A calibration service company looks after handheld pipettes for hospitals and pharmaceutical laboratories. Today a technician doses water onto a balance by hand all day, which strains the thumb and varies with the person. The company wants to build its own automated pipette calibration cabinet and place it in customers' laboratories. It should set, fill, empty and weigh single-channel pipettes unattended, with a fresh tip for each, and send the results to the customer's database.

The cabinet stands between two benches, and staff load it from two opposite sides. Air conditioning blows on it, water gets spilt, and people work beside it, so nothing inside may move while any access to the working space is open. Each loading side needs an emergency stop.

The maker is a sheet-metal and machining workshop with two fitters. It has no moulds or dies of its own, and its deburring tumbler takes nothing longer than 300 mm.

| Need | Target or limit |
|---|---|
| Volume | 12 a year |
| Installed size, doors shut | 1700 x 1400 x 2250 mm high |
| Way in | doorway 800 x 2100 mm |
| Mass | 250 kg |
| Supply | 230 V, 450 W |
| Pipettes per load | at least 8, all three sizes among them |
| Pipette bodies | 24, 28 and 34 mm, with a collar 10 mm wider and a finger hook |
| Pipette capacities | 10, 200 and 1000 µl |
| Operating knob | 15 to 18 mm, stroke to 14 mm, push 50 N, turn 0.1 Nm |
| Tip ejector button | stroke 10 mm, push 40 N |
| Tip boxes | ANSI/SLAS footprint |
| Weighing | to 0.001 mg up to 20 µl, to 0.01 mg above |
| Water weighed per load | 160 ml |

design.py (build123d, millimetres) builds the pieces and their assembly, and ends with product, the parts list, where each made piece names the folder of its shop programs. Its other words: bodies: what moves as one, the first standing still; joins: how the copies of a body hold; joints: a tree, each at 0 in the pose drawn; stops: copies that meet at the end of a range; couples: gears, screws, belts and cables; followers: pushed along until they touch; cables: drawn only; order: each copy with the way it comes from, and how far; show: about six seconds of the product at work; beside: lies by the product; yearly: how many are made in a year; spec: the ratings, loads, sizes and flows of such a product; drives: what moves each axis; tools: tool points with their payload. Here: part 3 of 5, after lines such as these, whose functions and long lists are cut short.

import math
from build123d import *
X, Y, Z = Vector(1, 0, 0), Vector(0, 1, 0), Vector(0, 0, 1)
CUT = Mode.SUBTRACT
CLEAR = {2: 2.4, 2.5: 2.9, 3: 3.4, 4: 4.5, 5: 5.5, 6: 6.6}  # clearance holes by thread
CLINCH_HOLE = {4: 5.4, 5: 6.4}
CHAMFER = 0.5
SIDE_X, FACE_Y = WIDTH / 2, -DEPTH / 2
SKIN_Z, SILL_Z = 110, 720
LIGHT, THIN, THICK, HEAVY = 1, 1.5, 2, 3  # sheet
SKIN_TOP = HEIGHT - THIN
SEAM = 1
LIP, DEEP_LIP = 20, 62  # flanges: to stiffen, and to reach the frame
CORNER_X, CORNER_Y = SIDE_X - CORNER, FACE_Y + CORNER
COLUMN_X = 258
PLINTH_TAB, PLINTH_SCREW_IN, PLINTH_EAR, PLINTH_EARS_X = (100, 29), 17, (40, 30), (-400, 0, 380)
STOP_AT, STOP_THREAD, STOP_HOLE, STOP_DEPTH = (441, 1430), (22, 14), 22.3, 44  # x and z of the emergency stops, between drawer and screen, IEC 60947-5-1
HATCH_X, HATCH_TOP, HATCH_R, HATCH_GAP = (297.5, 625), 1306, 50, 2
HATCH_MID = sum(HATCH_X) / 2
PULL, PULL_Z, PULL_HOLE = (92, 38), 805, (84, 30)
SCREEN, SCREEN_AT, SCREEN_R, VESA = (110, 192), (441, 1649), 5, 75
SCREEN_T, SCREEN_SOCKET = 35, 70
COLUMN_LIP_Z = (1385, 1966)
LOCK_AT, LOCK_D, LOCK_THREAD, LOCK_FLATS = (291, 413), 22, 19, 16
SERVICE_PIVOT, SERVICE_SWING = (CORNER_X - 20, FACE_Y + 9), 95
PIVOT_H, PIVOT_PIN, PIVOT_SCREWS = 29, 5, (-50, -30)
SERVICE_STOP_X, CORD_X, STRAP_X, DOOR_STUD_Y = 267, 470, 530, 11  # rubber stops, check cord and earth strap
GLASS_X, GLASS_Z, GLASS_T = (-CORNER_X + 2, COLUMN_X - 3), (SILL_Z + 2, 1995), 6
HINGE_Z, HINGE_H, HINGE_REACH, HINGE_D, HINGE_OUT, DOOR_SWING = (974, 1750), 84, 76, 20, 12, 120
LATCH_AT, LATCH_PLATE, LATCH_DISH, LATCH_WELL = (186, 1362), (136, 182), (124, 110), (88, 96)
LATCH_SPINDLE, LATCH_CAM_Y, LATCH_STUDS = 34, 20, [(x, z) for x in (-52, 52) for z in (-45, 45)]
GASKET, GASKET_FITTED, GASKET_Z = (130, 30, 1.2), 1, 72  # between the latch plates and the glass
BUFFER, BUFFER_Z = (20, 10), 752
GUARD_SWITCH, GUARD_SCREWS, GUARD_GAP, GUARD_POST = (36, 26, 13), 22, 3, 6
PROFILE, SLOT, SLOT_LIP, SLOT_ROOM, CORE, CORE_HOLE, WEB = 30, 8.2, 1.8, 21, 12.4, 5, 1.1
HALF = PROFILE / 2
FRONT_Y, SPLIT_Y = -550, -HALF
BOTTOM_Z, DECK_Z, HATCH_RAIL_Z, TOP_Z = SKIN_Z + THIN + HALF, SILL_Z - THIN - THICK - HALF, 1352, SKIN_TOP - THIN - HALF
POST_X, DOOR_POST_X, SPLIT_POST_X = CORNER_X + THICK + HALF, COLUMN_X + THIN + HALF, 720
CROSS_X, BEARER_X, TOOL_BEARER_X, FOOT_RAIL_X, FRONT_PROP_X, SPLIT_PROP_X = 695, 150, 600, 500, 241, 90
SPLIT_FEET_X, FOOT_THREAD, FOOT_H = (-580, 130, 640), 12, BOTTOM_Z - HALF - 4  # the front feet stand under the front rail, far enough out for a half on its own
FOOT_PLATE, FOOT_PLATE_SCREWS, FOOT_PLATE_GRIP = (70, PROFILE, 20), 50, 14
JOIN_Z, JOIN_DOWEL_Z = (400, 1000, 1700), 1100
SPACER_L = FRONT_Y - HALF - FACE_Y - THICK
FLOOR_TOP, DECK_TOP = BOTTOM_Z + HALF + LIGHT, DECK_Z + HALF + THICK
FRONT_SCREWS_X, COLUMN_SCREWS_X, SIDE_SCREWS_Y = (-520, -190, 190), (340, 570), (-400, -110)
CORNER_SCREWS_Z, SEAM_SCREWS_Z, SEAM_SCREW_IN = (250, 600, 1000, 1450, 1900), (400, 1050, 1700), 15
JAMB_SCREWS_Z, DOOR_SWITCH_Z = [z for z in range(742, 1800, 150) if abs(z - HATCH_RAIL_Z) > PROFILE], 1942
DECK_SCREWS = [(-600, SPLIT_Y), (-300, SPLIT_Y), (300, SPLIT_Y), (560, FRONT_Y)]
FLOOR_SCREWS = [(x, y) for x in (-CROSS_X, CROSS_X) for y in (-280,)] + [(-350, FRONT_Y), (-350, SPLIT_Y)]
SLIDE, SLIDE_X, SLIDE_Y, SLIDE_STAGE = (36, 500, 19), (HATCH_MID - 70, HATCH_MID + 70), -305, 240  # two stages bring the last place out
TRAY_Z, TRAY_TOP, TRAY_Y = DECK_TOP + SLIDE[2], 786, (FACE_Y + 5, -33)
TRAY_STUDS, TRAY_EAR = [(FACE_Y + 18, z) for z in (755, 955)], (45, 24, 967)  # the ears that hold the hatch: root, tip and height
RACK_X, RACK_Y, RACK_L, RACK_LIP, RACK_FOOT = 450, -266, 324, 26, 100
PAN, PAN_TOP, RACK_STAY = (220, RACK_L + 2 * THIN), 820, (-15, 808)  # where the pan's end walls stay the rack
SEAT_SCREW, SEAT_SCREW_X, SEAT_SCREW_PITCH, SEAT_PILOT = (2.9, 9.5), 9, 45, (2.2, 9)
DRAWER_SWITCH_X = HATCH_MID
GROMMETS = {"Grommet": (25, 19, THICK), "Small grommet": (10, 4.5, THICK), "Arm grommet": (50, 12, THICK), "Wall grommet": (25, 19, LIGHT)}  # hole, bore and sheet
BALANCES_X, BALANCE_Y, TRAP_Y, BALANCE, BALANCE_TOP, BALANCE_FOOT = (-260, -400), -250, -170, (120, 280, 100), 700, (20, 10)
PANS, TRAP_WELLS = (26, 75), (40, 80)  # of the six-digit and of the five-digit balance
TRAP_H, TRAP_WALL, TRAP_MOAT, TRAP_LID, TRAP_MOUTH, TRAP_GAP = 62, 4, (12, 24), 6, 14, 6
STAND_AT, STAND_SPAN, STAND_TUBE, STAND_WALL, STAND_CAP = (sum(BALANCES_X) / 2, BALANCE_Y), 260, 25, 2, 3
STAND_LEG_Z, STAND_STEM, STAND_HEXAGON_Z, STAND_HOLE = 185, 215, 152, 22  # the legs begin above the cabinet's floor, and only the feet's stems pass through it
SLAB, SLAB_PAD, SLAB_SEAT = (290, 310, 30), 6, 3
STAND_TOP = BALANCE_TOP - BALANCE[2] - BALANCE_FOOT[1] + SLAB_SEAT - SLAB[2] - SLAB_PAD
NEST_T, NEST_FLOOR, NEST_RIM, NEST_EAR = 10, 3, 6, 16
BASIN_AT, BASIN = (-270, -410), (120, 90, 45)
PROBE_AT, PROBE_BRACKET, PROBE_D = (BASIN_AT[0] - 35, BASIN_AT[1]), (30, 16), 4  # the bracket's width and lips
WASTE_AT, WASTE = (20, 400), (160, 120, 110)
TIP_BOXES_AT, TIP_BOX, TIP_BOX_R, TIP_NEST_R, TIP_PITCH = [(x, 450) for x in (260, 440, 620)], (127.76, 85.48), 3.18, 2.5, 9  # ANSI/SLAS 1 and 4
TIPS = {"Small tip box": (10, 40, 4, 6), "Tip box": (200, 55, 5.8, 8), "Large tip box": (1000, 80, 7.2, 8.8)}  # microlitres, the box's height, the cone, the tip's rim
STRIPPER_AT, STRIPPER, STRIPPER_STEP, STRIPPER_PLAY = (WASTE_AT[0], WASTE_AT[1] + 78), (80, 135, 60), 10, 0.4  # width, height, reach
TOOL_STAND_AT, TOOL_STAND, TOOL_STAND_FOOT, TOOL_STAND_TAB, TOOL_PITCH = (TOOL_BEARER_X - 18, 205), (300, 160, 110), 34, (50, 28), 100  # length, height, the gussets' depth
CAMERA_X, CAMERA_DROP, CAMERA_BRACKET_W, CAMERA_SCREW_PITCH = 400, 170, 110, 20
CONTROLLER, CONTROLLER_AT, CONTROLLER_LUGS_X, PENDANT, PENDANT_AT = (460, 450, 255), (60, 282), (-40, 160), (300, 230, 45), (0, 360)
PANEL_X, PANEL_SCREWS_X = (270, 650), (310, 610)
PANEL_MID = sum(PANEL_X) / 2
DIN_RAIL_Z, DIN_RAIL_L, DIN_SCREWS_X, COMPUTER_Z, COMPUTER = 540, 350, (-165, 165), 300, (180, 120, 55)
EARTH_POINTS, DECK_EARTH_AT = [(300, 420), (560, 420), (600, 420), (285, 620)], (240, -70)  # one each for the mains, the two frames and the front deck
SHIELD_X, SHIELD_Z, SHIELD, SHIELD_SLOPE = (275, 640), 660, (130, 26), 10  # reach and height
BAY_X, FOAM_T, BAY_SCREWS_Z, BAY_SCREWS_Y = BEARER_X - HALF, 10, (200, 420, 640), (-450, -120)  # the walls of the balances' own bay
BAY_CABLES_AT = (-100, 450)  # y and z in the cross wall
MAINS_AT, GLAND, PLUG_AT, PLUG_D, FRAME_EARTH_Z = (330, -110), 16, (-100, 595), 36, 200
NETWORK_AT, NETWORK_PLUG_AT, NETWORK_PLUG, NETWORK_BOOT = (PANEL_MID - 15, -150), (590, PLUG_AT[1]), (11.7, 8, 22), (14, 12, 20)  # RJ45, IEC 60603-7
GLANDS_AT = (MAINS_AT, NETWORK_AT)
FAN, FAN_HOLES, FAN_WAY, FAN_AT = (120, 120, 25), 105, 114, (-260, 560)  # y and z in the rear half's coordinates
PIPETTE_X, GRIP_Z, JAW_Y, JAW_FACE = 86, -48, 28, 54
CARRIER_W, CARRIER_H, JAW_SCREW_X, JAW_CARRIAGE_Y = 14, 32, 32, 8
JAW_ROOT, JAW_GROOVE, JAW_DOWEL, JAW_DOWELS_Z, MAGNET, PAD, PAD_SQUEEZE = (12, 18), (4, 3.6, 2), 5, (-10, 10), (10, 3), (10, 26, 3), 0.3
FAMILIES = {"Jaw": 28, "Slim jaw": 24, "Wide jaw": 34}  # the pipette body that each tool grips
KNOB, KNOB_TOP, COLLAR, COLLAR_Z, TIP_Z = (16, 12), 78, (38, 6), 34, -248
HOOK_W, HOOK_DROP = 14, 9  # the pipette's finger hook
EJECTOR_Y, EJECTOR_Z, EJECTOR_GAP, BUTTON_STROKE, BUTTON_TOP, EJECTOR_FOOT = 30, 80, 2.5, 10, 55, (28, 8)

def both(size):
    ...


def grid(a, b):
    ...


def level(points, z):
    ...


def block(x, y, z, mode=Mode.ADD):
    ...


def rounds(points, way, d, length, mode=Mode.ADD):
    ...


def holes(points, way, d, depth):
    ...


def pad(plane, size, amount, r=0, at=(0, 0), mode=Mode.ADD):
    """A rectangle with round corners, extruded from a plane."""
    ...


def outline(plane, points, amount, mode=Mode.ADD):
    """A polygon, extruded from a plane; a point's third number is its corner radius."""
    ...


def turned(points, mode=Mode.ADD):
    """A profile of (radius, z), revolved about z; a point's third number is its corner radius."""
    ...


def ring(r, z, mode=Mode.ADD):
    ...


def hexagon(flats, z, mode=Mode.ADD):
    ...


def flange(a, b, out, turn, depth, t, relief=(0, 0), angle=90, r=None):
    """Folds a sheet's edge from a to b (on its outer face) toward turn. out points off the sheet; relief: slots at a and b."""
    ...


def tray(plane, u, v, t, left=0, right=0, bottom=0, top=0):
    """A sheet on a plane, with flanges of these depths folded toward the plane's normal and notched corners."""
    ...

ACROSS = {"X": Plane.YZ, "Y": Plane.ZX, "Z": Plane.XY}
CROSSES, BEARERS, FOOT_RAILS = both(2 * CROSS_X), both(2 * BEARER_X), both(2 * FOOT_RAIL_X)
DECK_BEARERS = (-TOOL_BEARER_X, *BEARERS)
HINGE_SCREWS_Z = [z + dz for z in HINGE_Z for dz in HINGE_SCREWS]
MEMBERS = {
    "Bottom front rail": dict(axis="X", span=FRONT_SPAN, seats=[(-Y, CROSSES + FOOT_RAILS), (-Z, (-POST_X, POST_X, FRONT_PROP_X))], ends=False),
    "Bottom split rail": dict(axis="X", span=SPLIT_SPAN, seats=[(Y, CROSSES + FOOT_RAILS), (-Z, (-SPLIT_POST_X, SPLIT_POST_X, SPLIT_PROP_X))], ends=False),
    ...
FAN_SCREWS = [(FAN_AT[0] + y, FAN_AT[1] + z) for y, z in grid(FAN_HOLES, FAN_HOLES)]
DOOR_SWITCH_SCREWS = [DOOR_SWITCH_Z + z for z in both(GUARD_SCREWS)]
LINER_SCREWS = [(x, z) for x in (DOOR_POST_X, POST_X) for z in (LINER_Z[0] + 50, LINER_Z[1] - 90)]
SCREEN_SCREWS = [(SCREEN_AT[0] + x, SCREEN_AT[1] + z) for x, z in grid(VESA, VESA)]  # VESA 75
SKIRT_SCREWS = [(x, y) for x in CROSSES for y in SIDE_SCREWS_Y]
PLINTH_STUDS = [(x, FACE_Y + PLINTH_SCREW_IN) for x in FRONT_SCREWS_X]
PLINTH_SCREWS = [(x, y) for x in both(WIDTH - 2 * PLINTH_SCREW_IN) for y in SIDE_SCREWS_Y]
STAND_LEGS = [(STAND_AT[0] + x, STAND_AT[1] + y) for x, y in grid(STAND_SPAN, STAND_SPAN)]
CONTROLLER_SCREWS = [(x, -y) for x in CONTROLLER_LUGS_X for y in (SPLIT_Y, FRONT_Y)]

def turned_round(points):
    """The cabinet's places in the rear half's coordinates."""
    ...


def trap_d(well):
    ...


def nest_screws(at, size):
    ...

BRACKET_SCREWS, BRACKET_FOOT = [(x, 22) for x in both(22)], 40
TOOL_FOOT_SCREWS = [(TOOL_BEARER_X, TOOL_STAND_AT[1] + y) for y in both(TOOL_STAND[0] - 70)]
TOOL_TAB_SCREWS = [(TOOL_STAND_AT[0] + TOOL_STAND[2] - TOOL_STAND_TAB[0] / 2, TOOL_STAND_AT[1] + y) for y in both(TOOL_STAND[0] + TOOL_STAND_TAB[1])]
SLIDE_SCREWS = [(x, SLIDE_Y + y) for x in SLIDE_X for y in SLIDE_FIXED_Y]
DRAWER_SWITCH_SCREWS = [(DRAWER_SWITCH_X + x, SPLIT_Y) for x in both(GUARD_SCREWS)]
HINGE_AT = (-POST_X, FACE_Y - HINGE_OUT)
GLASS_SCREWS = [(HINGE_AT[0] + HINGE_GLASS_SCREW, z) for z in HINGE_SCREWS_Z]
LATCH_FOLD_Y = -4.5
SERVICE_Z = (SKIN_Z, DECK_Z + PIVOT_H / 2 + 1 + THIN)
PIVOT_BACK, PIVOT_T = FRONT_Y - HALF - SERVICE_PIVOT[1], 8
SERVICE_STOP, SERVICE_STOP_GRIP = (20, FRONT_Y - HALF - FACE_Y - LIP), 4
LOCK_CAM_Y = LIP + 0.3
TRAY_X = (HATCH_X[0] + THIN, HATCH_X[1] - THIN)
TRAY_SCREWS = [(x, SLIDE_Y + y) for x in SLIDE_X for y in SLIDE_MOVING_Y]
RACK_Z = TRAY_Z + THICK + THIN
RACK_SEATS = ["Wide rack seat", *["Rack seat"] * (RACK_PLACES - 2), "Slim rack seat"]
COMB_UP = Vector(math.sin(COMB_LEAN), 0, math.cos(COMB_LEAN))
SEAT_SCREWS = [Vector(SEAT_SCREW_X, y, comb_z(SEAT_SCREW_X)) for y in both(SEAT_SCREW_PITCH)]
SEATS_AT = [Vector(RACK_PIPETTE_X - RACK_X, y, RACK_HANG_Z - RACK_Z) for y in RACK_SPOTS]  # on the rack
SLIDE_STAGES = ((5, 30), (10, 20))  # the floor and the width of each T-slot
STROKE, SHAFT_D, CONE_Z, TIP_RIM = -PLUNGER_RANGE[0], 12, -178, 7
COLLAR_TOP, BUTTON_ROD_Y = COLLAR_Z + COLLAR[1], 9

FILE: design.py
def pipette_body(tips):
    r, cone = FAMILIES["Jaw"] / 2, TIPS[tips][2] / 2
    turned([(0, CONE_Z), (cone, CONE_Z), (cone, CONE_Z + 19), (4.5, CONE_Z + 21), (SHAFT_D / 2, -140), (SHAFT_D / 2, -100), (r, -80, 20), (r, COLLAR_Z), (COLLAR[0] / 2, COLLAR_Z), (COLLAR[0] / 2, COLLAR_TOP, 2), (0, COLLAR_TOP)])
    outline(Plane.XZ.offset(-HOOK_W / 2), [(10, COLLAR_TOP), (30, COLLAR_TOP, 8), (39, COLLAR_Z - HOOK_DROP + 1), (35, COLLAR_Z - HOOK_DROP), (28, COLLAR_Z, 4), (10, COLLAR_Z)], HOOK_W)  # finger hook
    block(both(7), (r - 1, r), (-14, 16), CUT)  # volume display


def pipette_knob():
    turned([(0, COLLAR_TOP - 14), (3, COLLAR_TOP - 14), (3, KNOB_TOP - KNOB[1]), (KNOB[0] / 2, KNOB_TOP - KNOB[1]), (KNOB[0] / 2, KNOB_TOP, 1), (0, KNOB_TOP)])


def pipette_button():
    pad(Plane.XY.offset(BUTTON_TOP - 5), (12, 19), 5, 3, (0, 18))
    rounds([(0, BUTTON_ROD_Y + 1, COLLAR_TOP - 14)], Z, 3, BUTTON_TOP - COLLAR_TOP + 12)


def make_pipette_body():
    with BuildPart() as body:
        pipette_body("Large tip box")
        for y, d, travel in ((0, 6, STROKE), (BUTTON_ROD_Y + 1, 3, BUTTON_STROKE)):
            holes([(0, y, COLLAR_TOP)], -Z, d + 0.08, 14)
            holes([(0, y, COLLAR_TOP - 11)], -Z, d + 1.7, 3 + travel)
    return body.part


def make_pipette_plunger():
    with BuildPart() as plunger:
        pipette_knob()
        rounds([(0, 0, COLLAR_TOP - 14)], Z, 7.5, 3)
    return plunger.part


def make_pipette_button():
    with BuildPart() as button:
        pipette_button()
        rounds([(0, BUTTON_ROD_Y + 1, COLLAR_TOP - 14)], Z, 4.5, 3)
    return button.part


def make_pipette_tip():
    """It holds 1.5 ml below the cone."""
    cone, rim = (d / 2 for d in TIPS["Large tip box"][2:])
    with BuildPart() as tip:
        turned([(0.4, TIP_Z), (0.7, TIP_Z), (3.5, TIP_Z + 33), (3.9, CONE_Z), (rim, CONE_Z), (rim, CONE_Z + TIP_RIM), (cone, CONE_Z + TIP_RIM), (cone, CONE_Z), (3.4, CONE_Z - 0.5), (3, TIP_Z + 33)])
    return tip.part


def make_waiting_pipette():
    with BuildPart() as pipette:
        pipette_body("Tip box")
        pipette_knob()
        pipette_button()
    return pipette.part


# ---------------------------------------------------------------- weighing

STAND_LEG_L, STAND_RAIL_L = STAND_TOP - STAND_LEG_Z - STAND_CAP, STAND_SPAN - STAND_TUBE
PLUG_PRESS, PLUG_L = 0.08, 14


def square_tube(length):
    pad(Plane.XY, (STAND_TUBE, STAND_TUBE), length, STAND_WALL + 1)
    pad(Plane.XY, (STAND_TUBE - 2 * STAND_WALL,) * 2, length, 1, mode=CUT)


def make_stand_leg():
    with BuildPart() as leg:
        square_tube(STAND_LEG_L)
    return leg.part


def make_stand_rail():
    with BuildPart() as rail:
        square_tube(STAND_RAIL_L)
    return rail.part


def make_tube_plug(thread=0):
    """z = 0 is the tube's end."""
    with BuildPart() as plug:
        pad(Plane.XY, (STAND_TUBE, STAND_TUBE), -STAND_CAP, 3)
        pad(Plane.XY, (STAND_TUBE - 2 * STAND_WALL + PLUG_PRESS,) * 2, PLUG_L, 1.1)
        if thread:
            holes([(0, 0, -STAND_CAP)], Z, thread, STAND_CAP + PLUG_L)
    return plug.part


BALANCE_FEET = grid(BALANCE[0] - 36, BALANCE[1] - 40)


def make_slab():
    """The balances' feet stand in its seats."""
    with BuildPart() as slab:
        pad(Plane.XY, SLAB, SLAB[2])
        chamfer(slab.edges(), 1.5)
        holes([(middle - STAND_AT[0] + x, y, SLAB[2]) for middle in BALANCES_X for x, y in BALANCE_FEET], -Z, BALANCE_FOOT[0] + 1, SLAB_SEAT)
    return slab.part


PAN_H, VESSEL_H = 6, 48


def make_balance(pan, well):
    """A weighing module; its origin is under its pan, on its top."""
    middle, r = BALANCE_Y - TRAP_Y, pan / 2
    with BuildPart() as balance:
        pad(Plane.XY, BALANCE, -BALANCE[2], 12, (0, middle))
        rounds([(x, middle + y, -BALANCE[2]) for x, y in BALANCE_FEET], -Z, *BALANCE_FOOT)
        turned([(0, 0), (3, 0), (3, PAN_H - 2), (r, PAN_H - 2), (r, PAN_H + 3), (r - 1, PAN_H + 3), (r - 1, PAN_H), (0, PAN_H)])
        ring((well / 2 - 2, well / 2 - 0.2), (0, 3))  # centres the trap
    return balance.part


def make_weighing_vessel(pan, wall):
    """The six-digit balance takes doses up to 20 microlitres, 3 ml from two full racks; the five-digit one the rest, 160 ml at most, in a cup of 188 ml."""
    r = pan / 2 - 1.5
    with BuildPart() as vessel:
        turned([(0, 0), (r, 0, 1), (r, VESSEL_H), (r - wall, VESSEL_H), (r - wall, wall), (0, wall)])
    return vessel.part


TRAP_RIM, LID_PLAY, LID_FUNNEL = TRAP_H - 6, 0.15, 2


def evaporation_trap(well):
    """Water in its moat keeps the air round the vessel humid."""
    r, bore, floor_z = trap_d(well) / 2, well / 2, TRAP_RIM - TRAP_MOAT[1]
    turned([(bore + CHAMFER, 0), (r - CHAMFER, 0), (r, CHAMFER), (r, TRAP_H), (r - TRAP_WALL, TRAP_H), (r - TRAP_WALL, floor_z), (bore + TRAP_WALL, floor_z), (bore + TRAP_WALL, TRAP_RIM), (bore, TRAP_RIM), (bore, CHAMFER)])


def make_evaporation_trap():
    with BuildPart() as trap:
        evaporation_trap(TRAP_WELLS[0])
    return trap.part


def make_large_evaporation_trap():
    with BuildPart() as trap:
        evaporation_trap(TRAP_WELLS[1])
    return trap.part


def trap_lid(well):
    r, mouth, (low, top) = trap_d(well) / 2, TRAP_MOUTH / 2, both(TRAP_LID)
    spigot = r - TRAP_WALL - LID_PLAY
    turned([(mouth, low), (spigot - CHAMFER, low), (spigot, low + CHAMFER), (spigot, 0), (r, 0), (r, top - CHAMFER), (r - CHAMFER, top), (mouth + LID_FUNNEL, top), (mouth, top - LID_FUNNEL)])


def make_trap_lid():
    with BuildPart() as lid:
        trap_lid(TRAP_WELLS[0])
    return lid.part


def make_large_trap_lid():
    with BuildPart() as lid:
        trap_lid(TRAP_WELLS[1])
    return lid.part


# ---------------------------------------------------------------- stations on the deck

CONTAINER_R = 8


def nest(size, r=CONTAINER_R):
    w, d = size[0] + 2 * NEST_RIM, size[1] + 2 * NEST_RIM
    ear = w / 2 + NEST_EAR
    right = [(w / 2, -d / 2, 10), (w / 2, -10, 6), (ear, -10, 6), (ear, 10, 6), (w / 2, 10, 6), (w / 2, d / 2, 10)]
    outline(Plane.XY, right + [(-x, -y, corner) for x, y, corner in right], NEST_T)
    pad(Plane.XY.offset(NEST_FLOOR), (size[0] + 0.6, size[1] + 0.6), NEST_T, r, mode=CUT)
    holes([(*at, 0) for at in nest_screws((0, 0), size)], Z, CLEAR[4], NEST_T)


def make_basin_nest():
    with BuildPart() as part:
        nest(BASIN)
    return part.part


def make_waste_nest():
    with BuildPart() as part:
        nest(WASTE)
    return part.part


def make_tip_nest():
    with BuildPart() as part:
        nest(TIP_BOX, TIP_NEST_R)
    return part.part


def make_container(size):
    with BuildPart() as box:
        pad(Plane.XY, size, size[2], CONTAINER_R)
        pad(Plane.XY.offset(2), (size[0] - 4, size[1] - 4), size[2], CONTAINER_R - 2, mode=CUT)
    return box.part


def make_tip_box(name):
    """With 96 tips."""
    _, high, cone, rim = TIPS[name]
    with BuildPart() as box:
        pad(Plane.XY, TIP_BOX, high, TIP_BOX_R)
        with BuildSketch(Plane.XY.offset(high)):
            with GridLocations(TIP_PITCH, TIP_PITCH, 12, 8):
                Circle(rim / 2)
                Circle(cone / 2, mode=CUT)
        extrude(amount=TIP_RIM)
    return box.part

def make_tip_stripper():
    """A foot toward +y, an upright at y = 0, and a fork with a step for each size of cone: the arm hooks a tip that sticks under it."""
    width, high, reach = STRIPPER
    x, steps = both(width), sorted((cone + STRIPPER_PLAY) / 2 for _, _, cone, _ in TIPS.values())[::-1]
    fork = [(steps[0] + 6, -reach)] + [(w, STRIPPER_STEP * (k + end) - reach) for k, w in enumerate(steps) for end in (1, 2)]
    with BuildPart() as stripper:
        block(x, (0, HEAVY), (0, high))
        flange((x[0], 0, 0), (x[1], 0, 0), -Z, Y, BRACKET_FOOT, HEAVY)
        flange((x[0], HEAVY, high), (x[1], HEAVY, high), Z, -Y, reach + HEAVY, HEAVY)
        holes([(*at, 0) for at in BRACKET_SCREWS], Z, CLEAR[4], HEAVY)
        outline(Plane.XY.offset(high - HEAVY), fork + [(-w, y) for w, y in fork[::-1]], HEAVY, CUT)
    return stripper.part


PROBE_Z = NEST_FLOOR + BASIN[2] + THICK


def make_probe_bracket():
    """A bridge that lies across the basin's rim, and lifts off with the probe; z = 0 is its top."""
    (width, lip), y = PROBE_BRACKET, BASIN[1] / 2 + 2 * THICK
    with BuildPart() as bracket:
        tray(Plane((0, 0, 0), x_dir=X, z_dir=-Z), both(width), (-y, y), THICK, bottom=lip, top=lip)
        holes([(0, 0, 0)], -Z, CLEAR[6], THICK)
    return bracket.part


def make_water_probe():
    with BuildPart() as probe:
        turned([(0, -42), (PROBE_D / 2, -42, 1.5), (PROBE_D / 2, -9), (3, -9), (3, 0), (4, 0), (4, 12), (0, 12)])
        hexagon(10, (0, 5))
    return probe.part


def make_flanged_case(size, screws, hole, r=3):
    """A bought device that stands on z = 0, with a mounting flange for the given screws."""
    xs, ys = ([at[k] for at in screws] for k in (0, 1))
    with BuildPart() as case:
        pad(Plane.XY, size, size[2], r)
        block((min(xs) - 7, max(xs) + 7), (min(ys) - 7, max(ys) + 7), (0, THICK))
        holes([(*at, 0) for at in screws], Z, hole, THICK)
    return case.part


TOOL_SLOTS = [k * TOOL_PITCH + y for k in (-1, 0, 1) for y in both(2 * JAW_Y)]
TOOL_SLOT_DEPTH = CARRIER_H + 2


def make_tool_stand():
    """The arm lowers a pair of jaws into two slots, and draws back off their magnets. Its foot is screwed to a bearer, and two gussets take the pull."""
    (length, high, deep), (tab, tab_w) = TOOL_STAND, TOOL_STAND_TAB
    w, notch = JAW_ROOT[1] / 2 - JAW_GROOVE[2] + 0.25, 2 * HEAVY + 1
    with BuildPart() as stand:
        block((0, HEAVY), both(length), (0, high))
        flange((0, notch - length / 2, 0), (0, length / 2 - notch, 0), -Z, X, TOOL_STAND_FOOT, HEAVY, (notch, notch))
        for way in (-1, 1):
            outer, inner = way * length / 2, way * (length / 2 - HEAVY)
            flange((0, outer, notch), (0, outer, high), Y * way, X, deep, HEAVY, (notch, 0))
            block((deep - tab, deep), (inner, outer), (0, notch))
            flange((deep - tab, inner, 0), (deep, inner, 0), -Z, Y * way, tab_w, HEAVY)
        outline(Plane.XZ.offset(-length / 2), [(LIP, high), (deep, high), (deep, LIP + notch)], length, CUT)
        for y in TOOL_SLOTS:
            outline(Plane.YZ, [(y - w - 2, high), (y - w, high - 4), (y - w, high - TOOL_SLOT_DEPTH), (y + w, high - TOOL_SLOT_DEPTH), (y + w, high - 4), (y + w + 2, high)], HEAVY, CUT)
        for d, spots in ((5, TOOL_FOOT_SCREWS), (4, TOOL_TAB_SCREWS)):
            holes([(x - TOOL_STAND_AT[0], y - TOOL_STAND_AT[1], 0) for x, y in spots], Z, CLEAR[d], HEAVY)
    return stand.part


CAMERA_AT, LAMP_AT = (-22, 22 - CAMERA_DROP), (22, 22 - CAMERA_DROP)


def make_camera_bracket():
    """Its origin is on the top split rail's face."""
    with BuildPart() as bracket:
        tray(Plane((0, 0, 0), x_dir=X, z_dir=-Y), both(CAMERA_BRACKET_W), (-CAMERA_DROP, HALF - 2), THICK, LIP, LIP)
        holes([(x, 0, 0) for x in both(60)], -Y, CLEAR[5], THICK)
        holes([(x, 0, z + dz) for x, z in (CAMERA_AT, LAMP_AT) for dz in both(CAMERA_SCREW_PITCH)], -Y, CLEAR[3], THICK)
    return bracket.part


def make_camera():
    """y = 0 is its mounting face; it looks down."""
    with BuildPart() as camera:
        pad(Plane.XY.offset(-21), (29, 29), 42, 2, (0, -14.5))
        rounds([(0, -14.5, -21)], -Z, 25, 6)
        rounds([(0, -14.5, -27)], -Z, 28, 34)
        holes([(0, -14.5, -61)], Z, 23, 3)
        holes([(0, 0, z) for z in both(CAMERA_SCREW_PITCH)], -Y, 3, 7)
    return camera.part


def make_lamp():
    with BuildPart() as lamp:
        pad(Plane.XY.offset(-24), (36, 36), 44, 5, (0, -18))
        holes([(0, -18, -24)], Z, 30, 2)
        holes([(0, 0, z) for z in both(CAMERA_SCREW_PITCH)], -Y, 3, 7)
    return lamp.part


# ---------------------------------------------------------------- lower bay

COMPUTER_HOLES = grid(COMPUTER[0] + 20, COMPUTER[1] - 30)[::3]
SHIELD_SCREWS = [(x, SHIELD_Z + SHIELD[1] - 10) for x in PANEL_SCREWS_X]
PANEL_NUTS = [(PANEL_MID + x, DIN_RAIL_Z) for x in DIN_SCREWS_X] + [(PANEL_MID + x, COMPUTER_Z + z) for x, z in COMPUTER_HOLES] + EARTH_POINTS + SHIELD_SCREWS


def make_electrical_plate():
    """y = 0 is its back, on the split rails."""
    with BuildPart() as plate:
        block(PANEL_X, (-THIN, 0), (FLOOR_TOP, DECK_Z + HALF - 3))
        flange((PANEL_X[0], -THIN, FLOOR_TOP), (PANEL_X[1], -THIN, FLOOR_TOP), -Z, Y, PROFILE - 2, THIN)
        holes([(x, HALF, FLOOR_TOP) for x in PANEL_SCREWS_X], Z, CLEAR[5], THIN)
        holes([(x, 0, DECK_Z) for x in PANEL_SCREWS_X], -Y, CLEAR[6], THIN)
        holes([(x, 0, z) for x, z in PANEL_NUTS], -Y, CLINCH_HOLE[4], THIN)
    return plate.part


def make_drip_shield():
    """A sloping roof that keeps what is spilt on the deck off the mains gear; y = 0 is on the electrical plate."""
    with BuildPart() as shield:
        block(SHIELD_X, (-LIGHT, 0), (SHIELD_Z, SHIELD_Z + SHIELD[1]))
        flange((SHIELD_X[0], 0, SHIELD_Z), (SHIELD_X[1], 0, SHIELD_Z), -Z, -Y, SHIELD[0], LIGHT, angle=90 - SHIELD_SLOPE)
        holes([(x, 0, z) for x, z in SHIELD_SCREWS], -Y, CLEAR[4], LIGHT)
    return shield.part


# Two lined walls shut the balances off from the fan's draught, and from the heat of controller, computer and supply.
BAY_Y, BAY_Z = SPLIT_Y - HALF, (FLOOR_TOP, DECK_Z - HALF)
BAY_SCREWS = [(x, z) for x in (-SPLIT_POST_X, SPLIT_PROP_X) for z in BAY_SCREWS_Z]
FOAM_Z, FOAM_HOLE = (BAY_Z[0] + 4, BAY_Z[1] - 2), 36


def make_split_partition():
    with BuildPart() as wall:
        tray(Plane((0, BAY_Y, 0), x_dir=X, z_dir=-Y), (-SPLIT_POST_X - HALF, BAY_X - LIGHT - SEAM / 2), BAY_Z, LIGHT, bottom=LIP, top=LIP)
        holes([(x, BAY_Y, z) for x, z in BAY_SCREWS], -Y, CLEAR[6], LIGHT)
    return wall.part


def make_split_lining():
    with BuildPart() as foam:
        block((HALF + 2 - SPLIT_POST_X, SPLIT_PROP_X - HALF - 2), (BAY_Y, BAY_Y + FOAM_T), FOAM_Z)
    return foam.part


def make_cross_partition():
    x, front, rail, rear = BAY_X - LIGHT, FACE_Y + 2 * THIN, FRONT_Y + HALF + SEAM, BAY_Y - SEAM
    low, under, top = FLOOR_TOP, BAY_Z[1] - SEAM, DECK_Z + HALF - SEAM
    with BuildPart() as wall:
        outline(Plane.YZ.offset(x), [(front, low), (rear, low), (rear, top), (rail, top), (rail, under), (front, under)], LIGHT)
        flange((x, front, low), (x, rear, low), -Z, X, PROFILE, LIGHT)
        holes([(BEARER_X, FRONT_Y, low)], Z, CLEAR[5], LIGHT)
        holes([(x, y, DECK_Z) for y in BAY_SCREWS_Y], X, CLEAR[6], LIGHT)
        holes([(x, *BAY_CABLES_AT)], X, GROMMETS["Wall grommet"][0], LIGHT)
    return wall.part


def make_cross_lining():
    with BuildPart() as foam:
        block((BAY_X, BAY_X + FOAM_T), (FRONT_Y + HALF, BAY_Y - SEAM), FOAM_Z)
        holes([(BAY_X, *BAY_CABLES_AT)], X, FOAM_HOLE, FOAM_T)
    return foam.part


def make_din_rail():
    """EN 60715, 35 x 7.5; along x, on z = 0."""
    half = [(12.5, 1), (12.5, 7.5), (17.5, 7.5), (17.5, 6.5), (13.5, 6.5), (13.5, 0)]
    with BuildPart() as rail:
        outline(Plane.YZ.offset(-DIN_RAIL_L / 2), half + [(-y, z) for y, z in half[::-1]], DIN_RAIL_L)
        holes([(x, 0, 0) for x in DIN_SCREWS_X], Z, CLEAR[4], 1)
    return rail.part


DIN_DEVICES = {"Mains filter": (-130, 40, 60), "Isolator": (-88, 36, 66), "Breaker": (-48, 36, 66), "Terminal block": (0, 52, 44), "Power supply": (62, 55, 100), "Safety relay": (115, 22.5, 100), "Balance supply": (137, 18, 60), "Probe module": (156, 18, 60)}  # place, width, depth
DIN_H = 90


def make_din_device(name):
    _, w, deep = DIN_DEVICES[name]
    with BuildPart() as device:
        outline(Plane.YZ.offset(-w / 2), [(-DIN_H / 2, 3), (DIN_H / 2, 3), (DIN_H / 2, deep - 14), (23, deep - 14), (23, deep), (-23, deep), (-23, deep - 14), (-DIN_H / 2, deep - 14)], w)
        block(both(w), both(35.1), (6.5, 7.5), CUT)
        block(both(w), both(33.8), (0, 7), CUT)
        holes([(x, y, deep - 14) for x in both(w / 2) for y in both(70)], -Z, 5, 4)  # terminals
        if name in ("Isolator", "Breaker"):
            block(both(w - 10), (2, 8), (deep, deep + 8))
    return device.part


def make_fan():
    """With its finger guard."""
    with BuildPart() as fan:
        pad(Plane.XY, FAN, FAN[2], 5)
        ring((22, FAN[0] / 2 - 2), (0, FAN[2]), CUT)
        for r in (30, 39, 48):
            ring((r, r + 1.5), (FAN[2] - 2, FAN[2]))
        with Locations((0, 0, FAN[2] - 1)), PolarLocations(FAN[0] / 3, 4, 45):
            Box(FAN[0] / 3, 3, 2)
        holes(level(grid(FAN_HOLES, FAN_HOLES), 0), Z, CLEAR[4], FAN[2])
    return fan.part


def make_mains_plug():
    """CEE 7/7, along z from its cord."""
    with BuildPart() as plug:
        turned([(0, 0), (5, 0), (7, 18), (PLUG_D / 2, 32, 4), (PLUG_D / 2, 50), (0, 50)])
        rounds([(0, y, 50) for y in both(19)], Z, 4.8, 19)
    return plug.part


def make_network_plug():
    """RJ45 in its boot, along z from its lead."""
    with BuildPart() as plug:
        pad(Plane.XY, NETWORK_BOOT, NETWORK_BOOT[2], 3)
        pad(Plane.XY.offset(NETWORK_BOOT[2]), NETWORK_PLUG, NETWORK_PLUG[2])
    return plug.part


def make_pendant():
    with BuildPart() as pendant:
        pad(Plane.XY, PENDANT, PENDANT[2], 18)
        pad(Plane.XY.offset(PENDANT[2] - 1), (245, 155), 1, 2, (0, -15), CUT)
        rounds([(100, 90, PENDANT[2])], Z, 18, 10)
        rounds([(100, 90, PENDANT[2] + 10)], Z, 32, 10)  # stop button
    return pendant.part


# ---------------------------------------------------------------- where each copy goes, and in which order
# The screws of the arm's mount, the effector, the slides and the cams are set with threadlocker, which isn't listed

places, standard, bodies = {}, {}, {"cabinet": []}
order, joins, joints, stops, couples, followers, drives, cables, weighing = [], [], [], [], [], [], [], [], []


def numbers(vector):
    return [round(v, 4) + 0 for v in Vector(vector)]


def facing(point, way, x=None):
    return Location(Plane(origin=point, z_dir=way, x_dir=x))


class Bench:
    """A place where pieces are put together: its coordinates, the body that they join, and its list of steps."""

    def __init__(self, frame=Location(), body="cabinet", steps=order):
        self.frame, self.body, self.steps = frame, body, steps

    def at(self, shift=Location(), body=None):
        return Bench(self.frame * shift, body or self.body, self.steps)

    def point(self, point):
        return numbers((self.frame * Pos(Vector(point))).position)

    def way(self, way):
        return numbers((self.frame * Pos(Vector(way))).position - self.frame.position)

    def add(self, piece, at=Location(), body=None):
        places.setdefault(piece, []).append(self.frame * at)
        copy = f"{piece}-{len(places[piece])}"
        bodies.setdefault(body or self.body, []).append(copy)
        return copy

    def step(self, copies, *moves, **words):
        """moves lead from their place outward."""
        if len(moves) == 1:
            words |= {"from": self.way(moves[0].normalized()), "travel": round(moves[0].length, 1)}
        elif moves:
            words["path"] = [self.way(move) for move in moves]
        self.steps.append({"put": copies, **words})
        return copies

    def put(self, piece, at, *moves, body=None):
        return self.step([self.add(piece, at, body)], *moves)[0]

    def parts(self, piece, bought, points, way, travel, *further):
        standard[piece] = bought
        return self.step([self.add(piece, facing(point, way)) for point in points], way * travel, *further)

    def screws(self, head, d, length, points, way, *further):
        """way: the side that the heads are on."""
        size = f"M{d}x{length}"
        return self.parts(f"{head} screw {size}", {"Cap": "ISO4762 ", "Button": "ISO7380 ", "Set": "ISO4026 ", "Sunk": "ISO10642 "}[head] + size, points, way, length + 12, *further)

    def pressed(self, piece, bought, points, way, into, travel=15):
        copies = self.parts(piece, bought, points, way, travel)
        joins.extend([copy, into, "press"] for copy in copies)
        return copies

    def aside(self, name, shift=Location(), body=None):
        """A bench for a group that is built aside."""
        bench = Bench(self.frame * shift, body or self.body, [])
        bench.name = name
        return bench

    def bring(self, group, *moves, **words):
        self.steps.append({"group": group.name, "steps": group.steps})
        self.step(["@" + group.name], *moves, **words)

    def joint(self, name, kind, on, point, axis, span=None, **words):
        joints.append({"name": name, "type": kind, "on": on, "moves": name, "at": self.point(point), "axis": self.way(axis), **({"range": list(span)} if span else {}), **words})


class Half(Bench):
    """One half of the cabinet, which knows its profiles and the nuts in their slots."""

    def __init__(self, name, turn, steps):
        super().__init__(Rot(0, 0, turn), "cabinet", steps)
        self.name, self.members = name, []

    def member(self, piece, origin, *moves):
        group = self.aside(f"{self.name} profile {len(self.members) + 1}")
        copy = group.put(piece, Pos(origin))
        self.members.append((piece, Vector(origin), group, copy, self.steps))
        self.bring(group, *moves)
        return copy

    def bolt(self, piece, side):
        """The M6 screws through a profile's core that go in from this side."""
        sizes = MEMBERS[piece]
        along = ACROSS[sizes["axis"]].z_dir
        spots = [origin + along * s + side * CORE / 2 for name, origin, *_ in self.members if name == piece for way, spots in sizes["seats"] if way == side for s in spots]
        self.screws("Cap", 6, 35, spots, side)

    def slot_screws(self, points, way, grip, *further, head="Button"):
        """M5 screws into slot nuts. points lie on the profiles' centre lines; grip is what lies under the heads."""
        for point in map(Vector, points):
            for piece, origin, group, *_ in self.members:
                along, (start, end) = ACROSS[MEMBERS[piece]["axis"]].z_dir, MEMBERS[piece]["span"]
                s = (point - origin).dot(along)
                if (point - origin - along * s).length < 0.01 and start < s < end:
                    if len(group.steps) == 1:
                        group.step([], along * (end - start + 20))
                    group.steps[1]["put"].append(self.add("Slot nut", facing(point + way * HALF, way, along)))
        length = next(n for n in (8, 10, 12, 16, 20, 25, 40) if n - grip > 5.7)
        return self.screws(head, 5, length, [Vector(point) + way * (HALF + grip) for point in points], way, *further)

    def plain_members(self):
        """A profile without nuts needs no group."""
        for _, _, group, copy, steps in self.members:
            if len(group.steps) == 1:
                k = next(k for k, step in enumerate(steps) if step.get("group") == group.name)
                steps.pop(k)
                steps[k]["put"] = [copy]


def build_lower_frame(half):
    half.member("Bottom split rail", (0, SPLIT_Y, BOTTOM_Z))
    for x in CROSSES + FOOT_RAILS:
        half.member("Cross rail", (x, 0, BOTTOM_Z), -Y * 60)
    half.bolt("Bottom split rail", Y)
    half.member("Bottom front rail", (0, FRONT_Y, BOTTOM_Z), -Y * 60)
    half.bolt("Bottom front rail", -Y)
    half.put(f"{half.name.title()} floor", Pos(0, 0, BOTTOM_Z + HALF), Z * 60)
    half.slot_screws(level(FLOOR_SCREWS, BOTTOM_Z), Z, LIGHT)
    posts = [("Hinge post", -POST_X, FRONT_Y), ("Drawer post", POST_X, FRONT_Y), ("Deck strut", FRONT_PROP_X, FRONT_Y), ("Deck strut", SPLIT_PROP_X, SPLIT_Y), ("Left split post", -SPLIT_POST_X, SPLIT_Y), ("Right split post", SPLIT_POST_X, SPLIT_Y)]
    half.dowel_post = [half.member(piece, (x, y, 0), Z * 60) for piece, x, y in posts][-1]
    half.bolt("Bottom front rail", -Z)
    half.bolt("Bottom split rail", -Z)
    for k, (x, y, along) in enumerate([(x, FRONT_Y, X) for x in FOOT_RAILS] + [(x, SPLIT_Y, X) for x in SPLIT_FEET_X]):
        half.put("Foot plate", facing((x, y, BOTTOM_Z - HALF), Z, along), -Z * 30)
        half.slot_screws([Vector(x, y, BOTTOM_Z) + along * s for s in both(FOOT_PLATE_SCREWS)], -Z, FOOT_PLATE_GRIP, head="Cap")
        foot = half.aside(f"{half.name} foot {k + 1}")
        foot.put("Levelling foot", Pos(x, y, 0))
        foot.parts("Lock nut M12", "ISO4035 M12", [(x, y, BOTTOM_Z - HALF - FOOT_PLATE[2] - 6)], Z, 40)
        half.bring(foot, -Z * 40)


def build_upper_frame(half, nuts, grommets, earth_points=()):
    half.member("Deck split rail", (0, SPLIT_Y, DECK_Z), Z * 1400)
    half.bolt("Left split post", -X)
    half.bolt("Right split post", X)
    half.bolt("Deck split rail", Z)
    for x in DECK_BEARERS:
        half.member("Cross rail", (x, 0, DECK_Z), Z * 80)
    half.bolt("Deck split rail", Y)
    half.member("Deck front rail", (0, FRONT_Y, DECK_Z), -Y * 60)
    for side in (Z, -Y):
        half.bolt("Deck front rail", side)
    half.bolt("Hinge post", -X)

    middles, drawer = [f"{half.name} slide {k}" for k in (1, 2)], f"{half.name} drawer"
    top = half.aside(f"{half.name} deck")
    sheet = top.put(f"{half.name.title()} deck", Pos(0, 0, DECK_TOP - THICK))
    top.pressed("Clinch nut M4", "CLINCH M4", level(nuts, DECK_TOP - THICK), -Z, sheet)
    joins.extend([top.put(name, Pos(*at, DECK_TOP), Z * 20), sheet, "snap"] for name, at in grommets)
    for at in earth_points:
        joins.append([top.put("Stud M4x10", facing((*at, DECK_TOP), -Z), Z * 20), sheet, "press"])
        top.put("Earth lug", facing((*at, DECK_TOP - THICK), -Z), -Z * 20)
        top.parts("Nut M4", "ISO4032 M4", [(*at, DECK_TOP - THICK - 1)], -Z, 20)
    slides = [top.step([top.add(f"Slide {part}", Pos(x, SLIDE_Y, DECK_TOP), body) for part, body in (("rail", "cabinet"), ("middle", middle), ("runner", drawer))], Z * 40) for x, middle in zip(SLIDE_X, middles)]
    top.screws("Button", 4, 6, level(SLIDE_SCREWS, DECK_TOP - THICK), -Z)
    for k, (body, on, side, stage) in enumerate(((middles[0], "cabinet", 0, 0), (middles[1], "cabinet", 1, 0), (drawer, middles[0], 0, 1))):
        pair, at = slides[side][stage:stage + 2], (SLIDE_X[side], SLIDE_Y, DECK_TOP + SLIDE_STAGES[stage][0] + 2)
        half.joint(body, "slide", on, at, -Y, (0, SLIDE_STAGE), holds_by=pair, after=dict.fromkeys(middles[:k], SLIDE_STAGE))
        stops.extend({"joint": body, "at": end, "between": pair} for end in (0, SLIDE_STAGE))
    half.bring(top, Z * 1350)
    half.slot_screws(level(DECK_SCREWS, DECK_Z), Z, THICK)

    half.member("Door post", (DOOR_POST_X, FRONT_Y, 0), -Y * 60)
    half.bolt("Deck front rail", -Z)
    half.member("Hatch rail", (0, FRONT_Y, HATCH_RAIL_Z), -Y * 60)
    half.bolt("Door post", -X)
    half.bolt("Drawer post", X)
    half.member("Top split rail", (0, SPLIT_Y, TOP_Z), Z * 60)
    half.bolt("Top split rail", Z)
    for x in CROSSES:
        half.member("Cross rail", (x, 0, TOP_Z), Z * 60)
    half.bolt("Top split rail", Y)
    half.member("Top front rail", (0, FRONT_Y, TOP_Z), Z * 60)
    for side in (Z, -Y):
        half.bolt("Top front rail", side)
    half.pressed("Dowel 6x40", "ISO2338 6x40", [(SPLIT_POST_X, SPLIT_Y - 6, JOIN_DOWEL_Z)], Y, half.dowel_post, 60)
    return sheet


def build_partitions(half):
    for name, way, move in (("Split", -Y, -Y * 60), ("Cross", -X, Z * 600)):
        wall = half.aside(f"{name.lower()} partition")
        sheet = wall.put(f"{name} partition", Location())
        if name == "Cross":
            joins.append([wall.put("Wall grommet", facing((BAY_X - LIGHT, *BAY_CABLES_AT), way), way * 20), sheet, "snap"])
        joins.append([wall.put(f"{name} lining", Location(), -way * 20), sheet, "glue"])
        half.bring(wall, move)
    half.slot_screws([(x, SPLIT_Y, z) for x, z in BAY_SCREWS], -Y, LIGHT)
    half.slot_screws([(BEARER_X, FRONT_Y, BOTTOM_Z)], Z, 2 * LIGHT)


def build_weighing(bench):
    """The stand is levelled on its own feet on the room's floor, and touches nothing of the cabinet; the holes for their stems keep the traps off the deck.

    For transport the feet are wound up until the legs stand on the cabinet's floor, and the balances travel in their own cases."""
    first, stand = len(bodies["cabinet"]), bench.aside("balance stand")
    legs = [stand.add("Stand leg", Pos(*at, STAND_LEG_Z)) for at in STAND_LEGS]
    top = STAND_LEG_Z + STAND_LEG_L
    stand.step(legs[:1])
    for a, b in ((0, 1), (1, 3), (3, 2), (2, 0)):
        start, end = (Vector(*STAND_LEGS[k], top - STAND_TUBE) for k in (a, b))
        way = (end - start).normalized()
        rail = stand.put("Stand rail", facing(start + way * STAND_TUBE / 2, way, Z), Z * 60)
        if b:
            stand.step([legs[b]], way * 60)
        joins.extend([rail, legs[k], "weld"] for k in (a, b))  # TIG
    for piece, z, way in (("Stand insert", STAND_LEG_Z, Z), ("Stand cap", top, -Z)):
        plugs = stand.step([stand.add(piece, facing((*at, z), way, X)) for at in STAND_LEGS], -way * 30)
        joins.extend([plug, leg, "press"] for plug, leg in zip(plugs, legs))
    bench.bring(stand, Z * 700)
    for k, at in enumerate(STAND_LEGS):
        foot = bench.aside(f"stand foot {k + 1}")
        foot.put("Stand foot", Pos(*at, 0))
        foot.parts("Lock nut M12", "ISO4035 M12", [(*at, STAND_LEG_Z - STAND_CAP - 6)], Z, 50)
        bench.bring(foot, -Z * 120)
    pads = bench.step([bench.add("Damping pad", Pos(*at, STAND_TOP)) for at in STAND_LEGS], Z * 30)
    slab = bench.put("Slab", Pos(*STAND_AT, STAND_TOP + SLAB_PAD), Z * 150)
    balances = [bench.put(piece, Pos(x, TRAP_Y, BALANCE_TOP), Z * 150) for piece, x in zip(("Six-digit balance", "Five-digit balance"), BALANCES_X)]
    joins.extend([pad, other, "glue"] for pad, plug in zip(pads, plugs) for other in (plug, slab))
    joins.extend([balance, slab, "rests"] for balance in balances)
    weighing.extend(bodies["cabinet"][first:])
    return balances


PANEL_FRAME = facing((0, SPLIT_Y - HALF - THIN, 0), -Y, X)  # the electrical plate's front: x across, y up


def build_electrics(half):
    for at in GLANDS_AT:
        half.put("Cable gland", Pos(*at, FLOOR_TOP), Z * 20)
        half.put("Gland nut", facing((*at, BOTTOM_Z + HALF), -Z), -Z * 20)
    panel = half.aside("electrical plate")
    plate = panel.put("Electrical plate", Pos(0, SPLIT_Y - HALF, 0))
    face = panel.at(PANEL_FRAME)
    face.pressed("Clinch nut M4", "CLINCH M4", level(PANEL_NUTS, -THIN), -Z, plate)
    rail = face.put("DIN rail", Pos(PANEL_MID, DIN_RAIL_Z, 0), Z * 20)
    face.screws("Button", 4, 8, level(PANEL_NUTS[:2], 1), Z)
    for name, (x, *_) in DIN_DEVICES.items():
        joins.append([face.put(name, Pos(PANEL_MID + x, DIN_RAIL_Z, 0), X * 400), rail, "clamp"])
    face.put("Computer", Pos(PANEL_MID, COMPUTER_Z, 0), Z * 30)
    face.screws("Button", 4, 8, level(PANEL_NUTS[2:4], THICK), Z)
    face.step([face.add("Earth lug", Pos(*at, 0)) for at in EARTH_POINTS], Z * 20)
    face.screws("Button", 4, 8, level(EARTH_POINTS, 1), Z)
    panel.put("Drip shield", Pos(0, SPLIT_Y - HALF - THIN, 0), -Y * 30)
    face.screws("Button", 4, 8, level(SHIELD_SCREWS, LIGHT), Z)
    half.bring(panel, Z * 600)
    half.slot_screws([(x, SPLIT_Y, BOTTOM_Z) for x in PANEL_SCREWS_X], Z, LIGHT + THIN)


def build_controller(half):
    bench = Bench(steps=half.steps)
    controller = bench.put("Arm controller", Pos(*CONTROLLER_AT, FLOOR_TOP), Z * 600)
    half.slot_screws(level(turned_round(CONTROLLER_SCREWS), BOTTOM_Z), Z, LIGHT + THICK)
    joins.append([bench.put("Pendant", Pos(*PENDANT_AT, FLOOR_TOP + CONTROLLER[2]), Z * 300), controller, "rests"])  # for teaching; in use, any door or drawer stops the arm


def build_skin(half, sides):
    """Side panels and plinth are screwed on from below in the works, with the frame on trestles."""
    face, name = half.at(Pos(0, FACE_Y, 0)), half.name
    half.step([half.add("Hinge spacer", facing((-POST_X, FRONT_Y - HALF, z), -Y, X)) for z in HINGE_Z], -Y * 40)
    half.slot_screws([(-POST_X, FRONT_Y, z) for z in HINGE_Z], -Y, SPACER_L, head="Sunk")
    for way, piece, side in zip((-1, 1), ("Hinge corner", "Drawer corner"), sides):
        corner = half.aside(f"{name} {piece.lower()}")
        cover = corner.put(piece, Pos(way * SIDE_X, FACE_Y, 0))
        seam = way * (SIDE_X - SEAM_SCREW_IN)
        corner.pressed("Clinch nut M5", "CLINCH M5", [(seam, CORNER_Y - THICK, z) for z in SEAM_SCREWS_Z], -Y, cover)
        half.bring(corner, -Y * 150)
        half.slot_screws([(way * POST_X, FRONT_Y, z) for z in CORNER_SCREWS_Z if way < 0 or z < COLUMN_LIP_Z[0]], -X * way, THICK)
        wall = half.aside(f"{name} {side.lower()}")
        wall.pressed("Clinch nut M5", "CLINCH M5", [(x, y, SKIN_Z + THIN) for x, y in PLINTH_SCREWS if x * way > CORNER_X], Z, wall.put(side, Pos(way * SIDE_X, 0, 0)))
        out, outer, inner = X * way, way * SIDE_X, way * (SIDE_X - THIN)
        if side == "Fan panel":
            wall.put("Fan", facing((inner - FAN[2], *FAN_AT), out, Y), -out * 30)
            wall.screws("Button", 4, 35, [(outer, y, z) for y, z in FAN_SCREWS], out)
            wall.parts("Nut M4", "ISO4032 M4", [(inner - FAN[2], y, z) for y, z in FAN_SCREWS], -out, 20)
        half.bring(wall, out * 100)
        half.screws("Button", 5, 8, [(seam, CORNER_Y + THIN, z) for z in SEAM_SCREWS_Z], Y, -X * way * 150, -Y * 300)
    half.slot_screws(level(SKIRT_SCREWS, BOTTOM_Z), -Z, THIN)
    base = half.aside(f"{name} plinth")
    plinth = base.put("Plinth", Location())
    joins.extend([stud, plinth, "press"] for stud in base.step([base.add("Stud M4x10", Pos(*at, SKIN_Z - THICK)) for at in PLINTH_STUDS], -Z * 20))
    half.bring(base, -Z * 8, -Y * 650)
    half.slot_screws([(x, FRONT_Y, BOTTOM_Z) for x in PLINTH_EARS_X], -Y, THICK)
    half.screws("Button", 5, 8, level(PLINTH_SCREWS, SKIN_Z - THICK), -Z)
    build_service_door(half)
    face.put("Front panel", Location(), Z * 9, -Y * 100)
    face.put("Sill strip", Pos(0, 0, SILL_Z), -Y * 100)
    half.slot_screws([(x, FRONT_Y, DECK_Z) for x in FRONT_SCREWS_X], Z, THICK + 2 * THIN, Y * 40, Z * 1400)
    face.put("Header", Pos(0, 0, SKIN_TOP), -Y * 100)

    front_column = face.aside(f"{name} column")
    column = front_column.put("Column panel", Location())
    front_column.put("Stop button", facing((STOP_AT[0], 0, STOP_AT[1]), -Y), -Y * 30)
    front_column.put("Stop contacts", facing((STOP_AT[0], THIN, STOP_AT[1]), Y, X), Y * 30)
    half.bring(front_column, -Y * 100)
    half.slot_screws([(POST_X, FRONT_Y, z) for z in CORNER_SCREWS_Z if z > COLUMN_LIP_Z[0]], -X, THICK + THIN, Y * 60, Z * 700)  # from inside, through the open roof
    half.slot_screws([(DOOR_POST_X, FRONT_Y, z) for z in JAMB_SCREWS_Z], -X, THIN)
    half.put("Guard switch", facing((COLUMN_X, FRONT_Y, DOOR_SWITCH_Z), -X, Z), -X * 40)
    half.slot_screws([(DOOR_POST_X, FRONT_Y, z) for z in DOOR_SWITCH_SCREWS], -X, THIN + 4)
    joins.append([half.put("Door buffer", facing((COLUMN_X, FACE_Y + GLASS_T + BUFFER[0] / 2 + 0.3, BUFFER_Z), -X), -X * 30), column, "glue"])

    liner, inside = half.aside(f"{name} screen"), FRONT_Y + HALF + THIN
    liner.put("Screen", Pos(SCREEN_AT[0], FACE_Y, SCREEN_AT[1]))
    liner.step([liner.add("Screen spacer", facing((x, FACE_Y + SCREEN_T, z), Y)) for x, z in SCREEN_SCREWS], Y * 20)
    sheet = liner.put("Column liner", Pos(0, FRONT_Y + HALF, 0), Y * 30)
    liner.screws("Button", 4, 40, [(x, inside, z) for x, z in SCREEN_SCREWS], Y)
    joins.append([liner.put("Grommet", facing((SCREEN_AT[0], inside, SCREEN_AT[1] - SCREEN_SOCKET), Y), Y * 20), sheet, "snap"])
    half.bring(liner, Y * 80, -X * 600, -Y * 300)
    half.slot_screws([(x, FRONT_Y, z) for x, z in LINER_SCREWS], Y, THIN)

def build_drawer(half):
    body = f"{half.name} drawer"
    half.step([half.add("Switch spacer", Pos(*at, DECK_TOP)) for at in DRAWER_SWITCH_SCREWS], Z * 20)
    half.put("Guard switch", Pos(DRAWER_SWITCH_X, SPLIT_Y, DECK_TOP + GUARD_POST), Z * 40)
    half.slot_screws(level(DRAWER_SWITCH_SCREWS, DECK_Z), Z, THICK + GUARD_POST + 4)
    drawer = half.aside(body, body=body)
    hatch = drawer.put("Hatch", Pos(0, FACE_Y, 0))
    for x, way in zip(HATCH_X, (X, -X)):
        studs = drawer.step([drawer.add("Stud M4x10", facing((x, y, z), way)) for y, z in TRAY_STUDS], -way * 20)
        joins.extend([stud, hatch, "press"] for stud in studs)
    joins.append([drawer.put("Pull", Pos(HATCH_MID, FACE_Y, PULL_Z), -Y * 30), hatch, "snap"])
    tray_ = drawer.put("Drawer tray", Pos(0, 0, TRAY_Z), Y * 60)
    for x, way in zip(TRAY_X, (X, -X)):
        drawer.parts("Nut M4", "ISO4032 M4", [Vector(x, y, z) + way * THICK for y, z in TRAY_STUDS], way, 12, Y * 60, Z * 600)
    joins.append([drawer.put("Guard magnet", Pos(DRAWER_SWITCH_X, SPLIT_Y - HALF - GUARD_GAP - GUARD_SWITCH[1] / 2, TRAY_Z - GUARD_SWITCH[2]), -Z * 20), tray_, "glue"])
    half.bring(drawer, -Y * 620)
    inside = half.at(body=body)
    inside.put("Drip pan", Pos(HATCH_MID, RACK_Y, TRAY_Z + THICK), Z * 1400)
    inside.screws("Button", 4, 10, [(x, y, RACK_Z) for x, y in TRAY_SCREWS if x < RACK_X], Z)
    group, stay = inside.aside(f"{half.name} rack"), Vector(RACK_X + RACK_STAY[0], RACK_Y, RACK_STAY[1])
    rack = group.put("Rack", Pos(RACK_X, RACK_Y, RACK_Z))
    for way in (Y, -Y):
        group.pressed("Clinch nut M5", "CLINCH M5", [stay + way * (RACK_L / 2 - THICK)], -way, rack)
    comb_ = group.at(Pos(RACK_X, RACK_Y, RACK_Z))
    seats = [comb_.put(piece, Pos(at), Z * 30) for piece, at in zip(RACK_SEATS, SEATS_AT)]
    size = "x".join(map(str, SEAT_SCREW))
    comb_.parts(f"Tapping screw {size}", f"TAPPING {size}", [at + screw - COMB_UP * THICK for at in SEATS_AT for screw in SEAT_SCREWS], -COMB_UP, 20)
    inside.bring(group, Z * 1400)
    inside.screws("Button", 4, 12, [(x, y, RACK_Z + THICK) for x, y in TRAY_SCREWS if x > RACK_X], Z)
    for way in (Y, -Y):
        inside.screws("Button", 5, 8, [stay + way * PAN[1] / 2], way)
    return seats


def cam(bench, piece, at, turn, *further):
    """A cam on its square drive, with the screw and washer that hold it."""
    bench.put(piece, Pos(at) * Rot(0, turn, 0), Y * 3.5, *further)
    bench.put("Cam washer", facing(Vector(at) + Y * 3, Y), Y * 15, *further[1:])
    bench.screws("Button", 4, 8, [Vector(at) + Y * 4], Y, *further[1:])


def build_glass_door(half):
    body, latch, handle = (f"{half.name} {word}" for word in ("door", "latch", "handle"))
    door = half.aside(body, Pos(0, FACE_Y, 0), body)
    glass = door.put("Glass", Location())
    x, z = LATCH_AT
    for y, way in ((-GASKET[2], -Y), (GLASS_T, Y)):
        joins.extend([gasket, glass, "glue"] for gasket in door.step([door.add("Latch gasket", Pos(x, y, z + w)) for w in (-GASKET_Z, GASKET_Z)], way * 20))
    door.put("Latch plate", Pos(x, -THICK - GASKET_FITTED, z), -Y * 30)
    spindle = Vector(x + LATCH_SPINDLE, 0, z)
    unit = door.step([door.add("Latch dish", Pos(x, 0, z)), door.add("Latch spindle", Pos(spindle), latch), door.add("Latch handle", Pos(spindle + Y * LATCH_FOLD_Y), handle)], -Y * 50)
    door.step([door.add("Latch spacer", facing((x + u, -GASKET_FITTED, z + w), Y)) for u, w in LATCH_STUDS], Y * 30)
    door.put("Latch plate", Pos(x, GLASS_T + GASKET_FITTED, z), Y * 40)
    door.parts("Nut M4", "ISO4032 M4", [(x + u, GLASS_T + GASKET_FITTED + THICK, z + w) for u, w in LATCH_STUDS], Y, 20)
    joins.append([door.put("Guard magnet", facing((GLASS_X[1], GLASS_T + GUARD_SWITCH[1] / 2, DOOR_SWITCH_Z), -X, Z), Y * 20), glass, "glue"])
    hinges = [door.step([door.add("Hinge barrel", at, "cabinet"), door.add("Hinge leaf", at)], -Y * 40) for at in (Pos(HINGE_AT[0], -HINGE_OUT, z) for z in HINGE_Z)]
    door.step([door.add("Hinge counter plate", Pos(GLASS_SCREWS[0][0], GLASS_T, z)) for z in HINGE_Z], Y * 30)
    door.screws("Button", 6, 20, [(x, GLASS_T + 5, z) for x, z in GLASS_SCREWS], Y)
    half.bring(door, -Y * 100)
    half.screws("Cap", 6, 65, [(-POST_X, FRONT_Y + CORE / 2, z) for z in HINGE_SCREWS_Z], Y)
    cam(half.at(Pos(0, FACE_Y, 0), latch), "Latch cam", spindle + Y * LATCH_CAM_Y, 0, -X * 30, Y * 100, Z * 700)
    half.joint(body, "hinge", "cabinet", (*HINGE_AT, HINGE_Z[0]), -Z, (0, DOOR_SWING), after={handle: 90, latch: 90})
    door.joint(latch, "hinge", body, spindle + Y * 15, Y, (0, 90), after={handle: 90}, holds_by=unit[:2])
    door.joint(handle, "hinge", latch, spindle + Y * LATCH_FOLD_Y, Z, (0, 90), holds_by=unit[1:])
    stops.extend({"joint": body, "at": end, "between": hinges[0]} for end in (0, DOOR_SWING))


def build_service_door(half):
    body, lock = f"{half.name} service door", f"{half.name} lock"
    blocks = [half.put("Pivot block", Pos(*SERVICE_PIVOT, z), -Y * 60) for z in (BOTTOM_Z, DECK_Z)]
    half.slot_screws([(SERVICE_PIVOT[0] + x, FRONT_Y, z) for x in PIVOT_SCREWS for z in (BOTTOM_Z, DECK_Z)], -Y, PIVOT_T)
    bumpers = half.step([half.add("Door stop", facing((SERVICE_STOP_X, FRONT_Y - HALF, z), -Y)) for z in (BOTTOM_Z, DECK_Z)], -Y * 30)
    half.slot_screws([(SERVICE_STOP_X, FRONT_Y, z) for z in (BOTTOM_Z, DECK_Z)], -Y, SERVICE_STOP_GRIP)
    for piece, at, way, grip in (("Cord eye", Vector(CORD_X, FRONT_Y, BOTTOM_Z), -Y, 0), ("Frame earth lug", Vector(POST_X, FRONT_Y, FRAME_EARTH_Z), -X, THICK)):
        half.put(piece, facing(at + way * (HALF + grip), way), way * 20)
        half.slot_screws([at], way, grip + 1)
    half.parts("Thrust washer", "NYLON M5", [(*SERVICE_PIVOT, DECK_Z + PIVOT_H / 2)], Z, 20)
    door = half.aside(body, Pos(0, FACE_Y, 0), body)
    leaf = door.put("Service door", Location())
    for piece, x in (("Cord eye", CORD_X), ("Earth lug", STRAP_X)):
        joins.append([door.put("Stud M4x10", Pos(x, DOOR_STUD_Y, SKIN_Z), -Z * 20), leaf, "press"])
        door.put(piece, Pos(x, DOOR_STUD_Y, SKIN_Z + THIN), Z * 20)
        door.parts("Nut M4", "ISO4032 M4", [(x, DOOR_STUD_Y, SKIN_Z + THIN + 1)], Z, 20)
    at = Vector(LOCK_AT[0], 0, LOCK_AT[1])
    unit = door.step([door.add("Lock barrel", Pos(at)), door.add("Lock plug", Pos(at), lock)], -Y * 40)
    door.put("Lock nut", facing(at + Y * THIN, Y), Y * 30)
    cam(door.at(body=lock), "Lock cam", at + Y * LOCK_CAM_Y, 180, Y * 20)
    half.bring(door, -Y * 100)
    half.pressed("Dowel 5x20", "ISO2338 5x20", [(*SERVICE_PIVOT, SERVICE_Z[1] - 20)], Z, blocks[1], 25)
    half.pressed("Dowel 5x20", "ISO2338 5x20", [(*SERVICE_PIVOT, SERVICE_Z[0] + 20)], -Z, blocks[0], 25)
    half.joint(body, "hinge", "cabinet", (*SERVICE_PIVOT, SERVICE_Z[1] - 1), Z, (0, SERVICE_SWING), after={lock: 90})
    stops.append({"joint": body, "at": 0, "between": [leaf, bumpers[0]]})
    stops.append({"joint": body, "at": SERVICE_SWING, "between": [leaf, blocks[0]]})  # the check cord comes taut just before, and takes the force
    door.joint(lock, "hinge", body, at + Y * 10, Y, (0, 90), holds_by=unit)
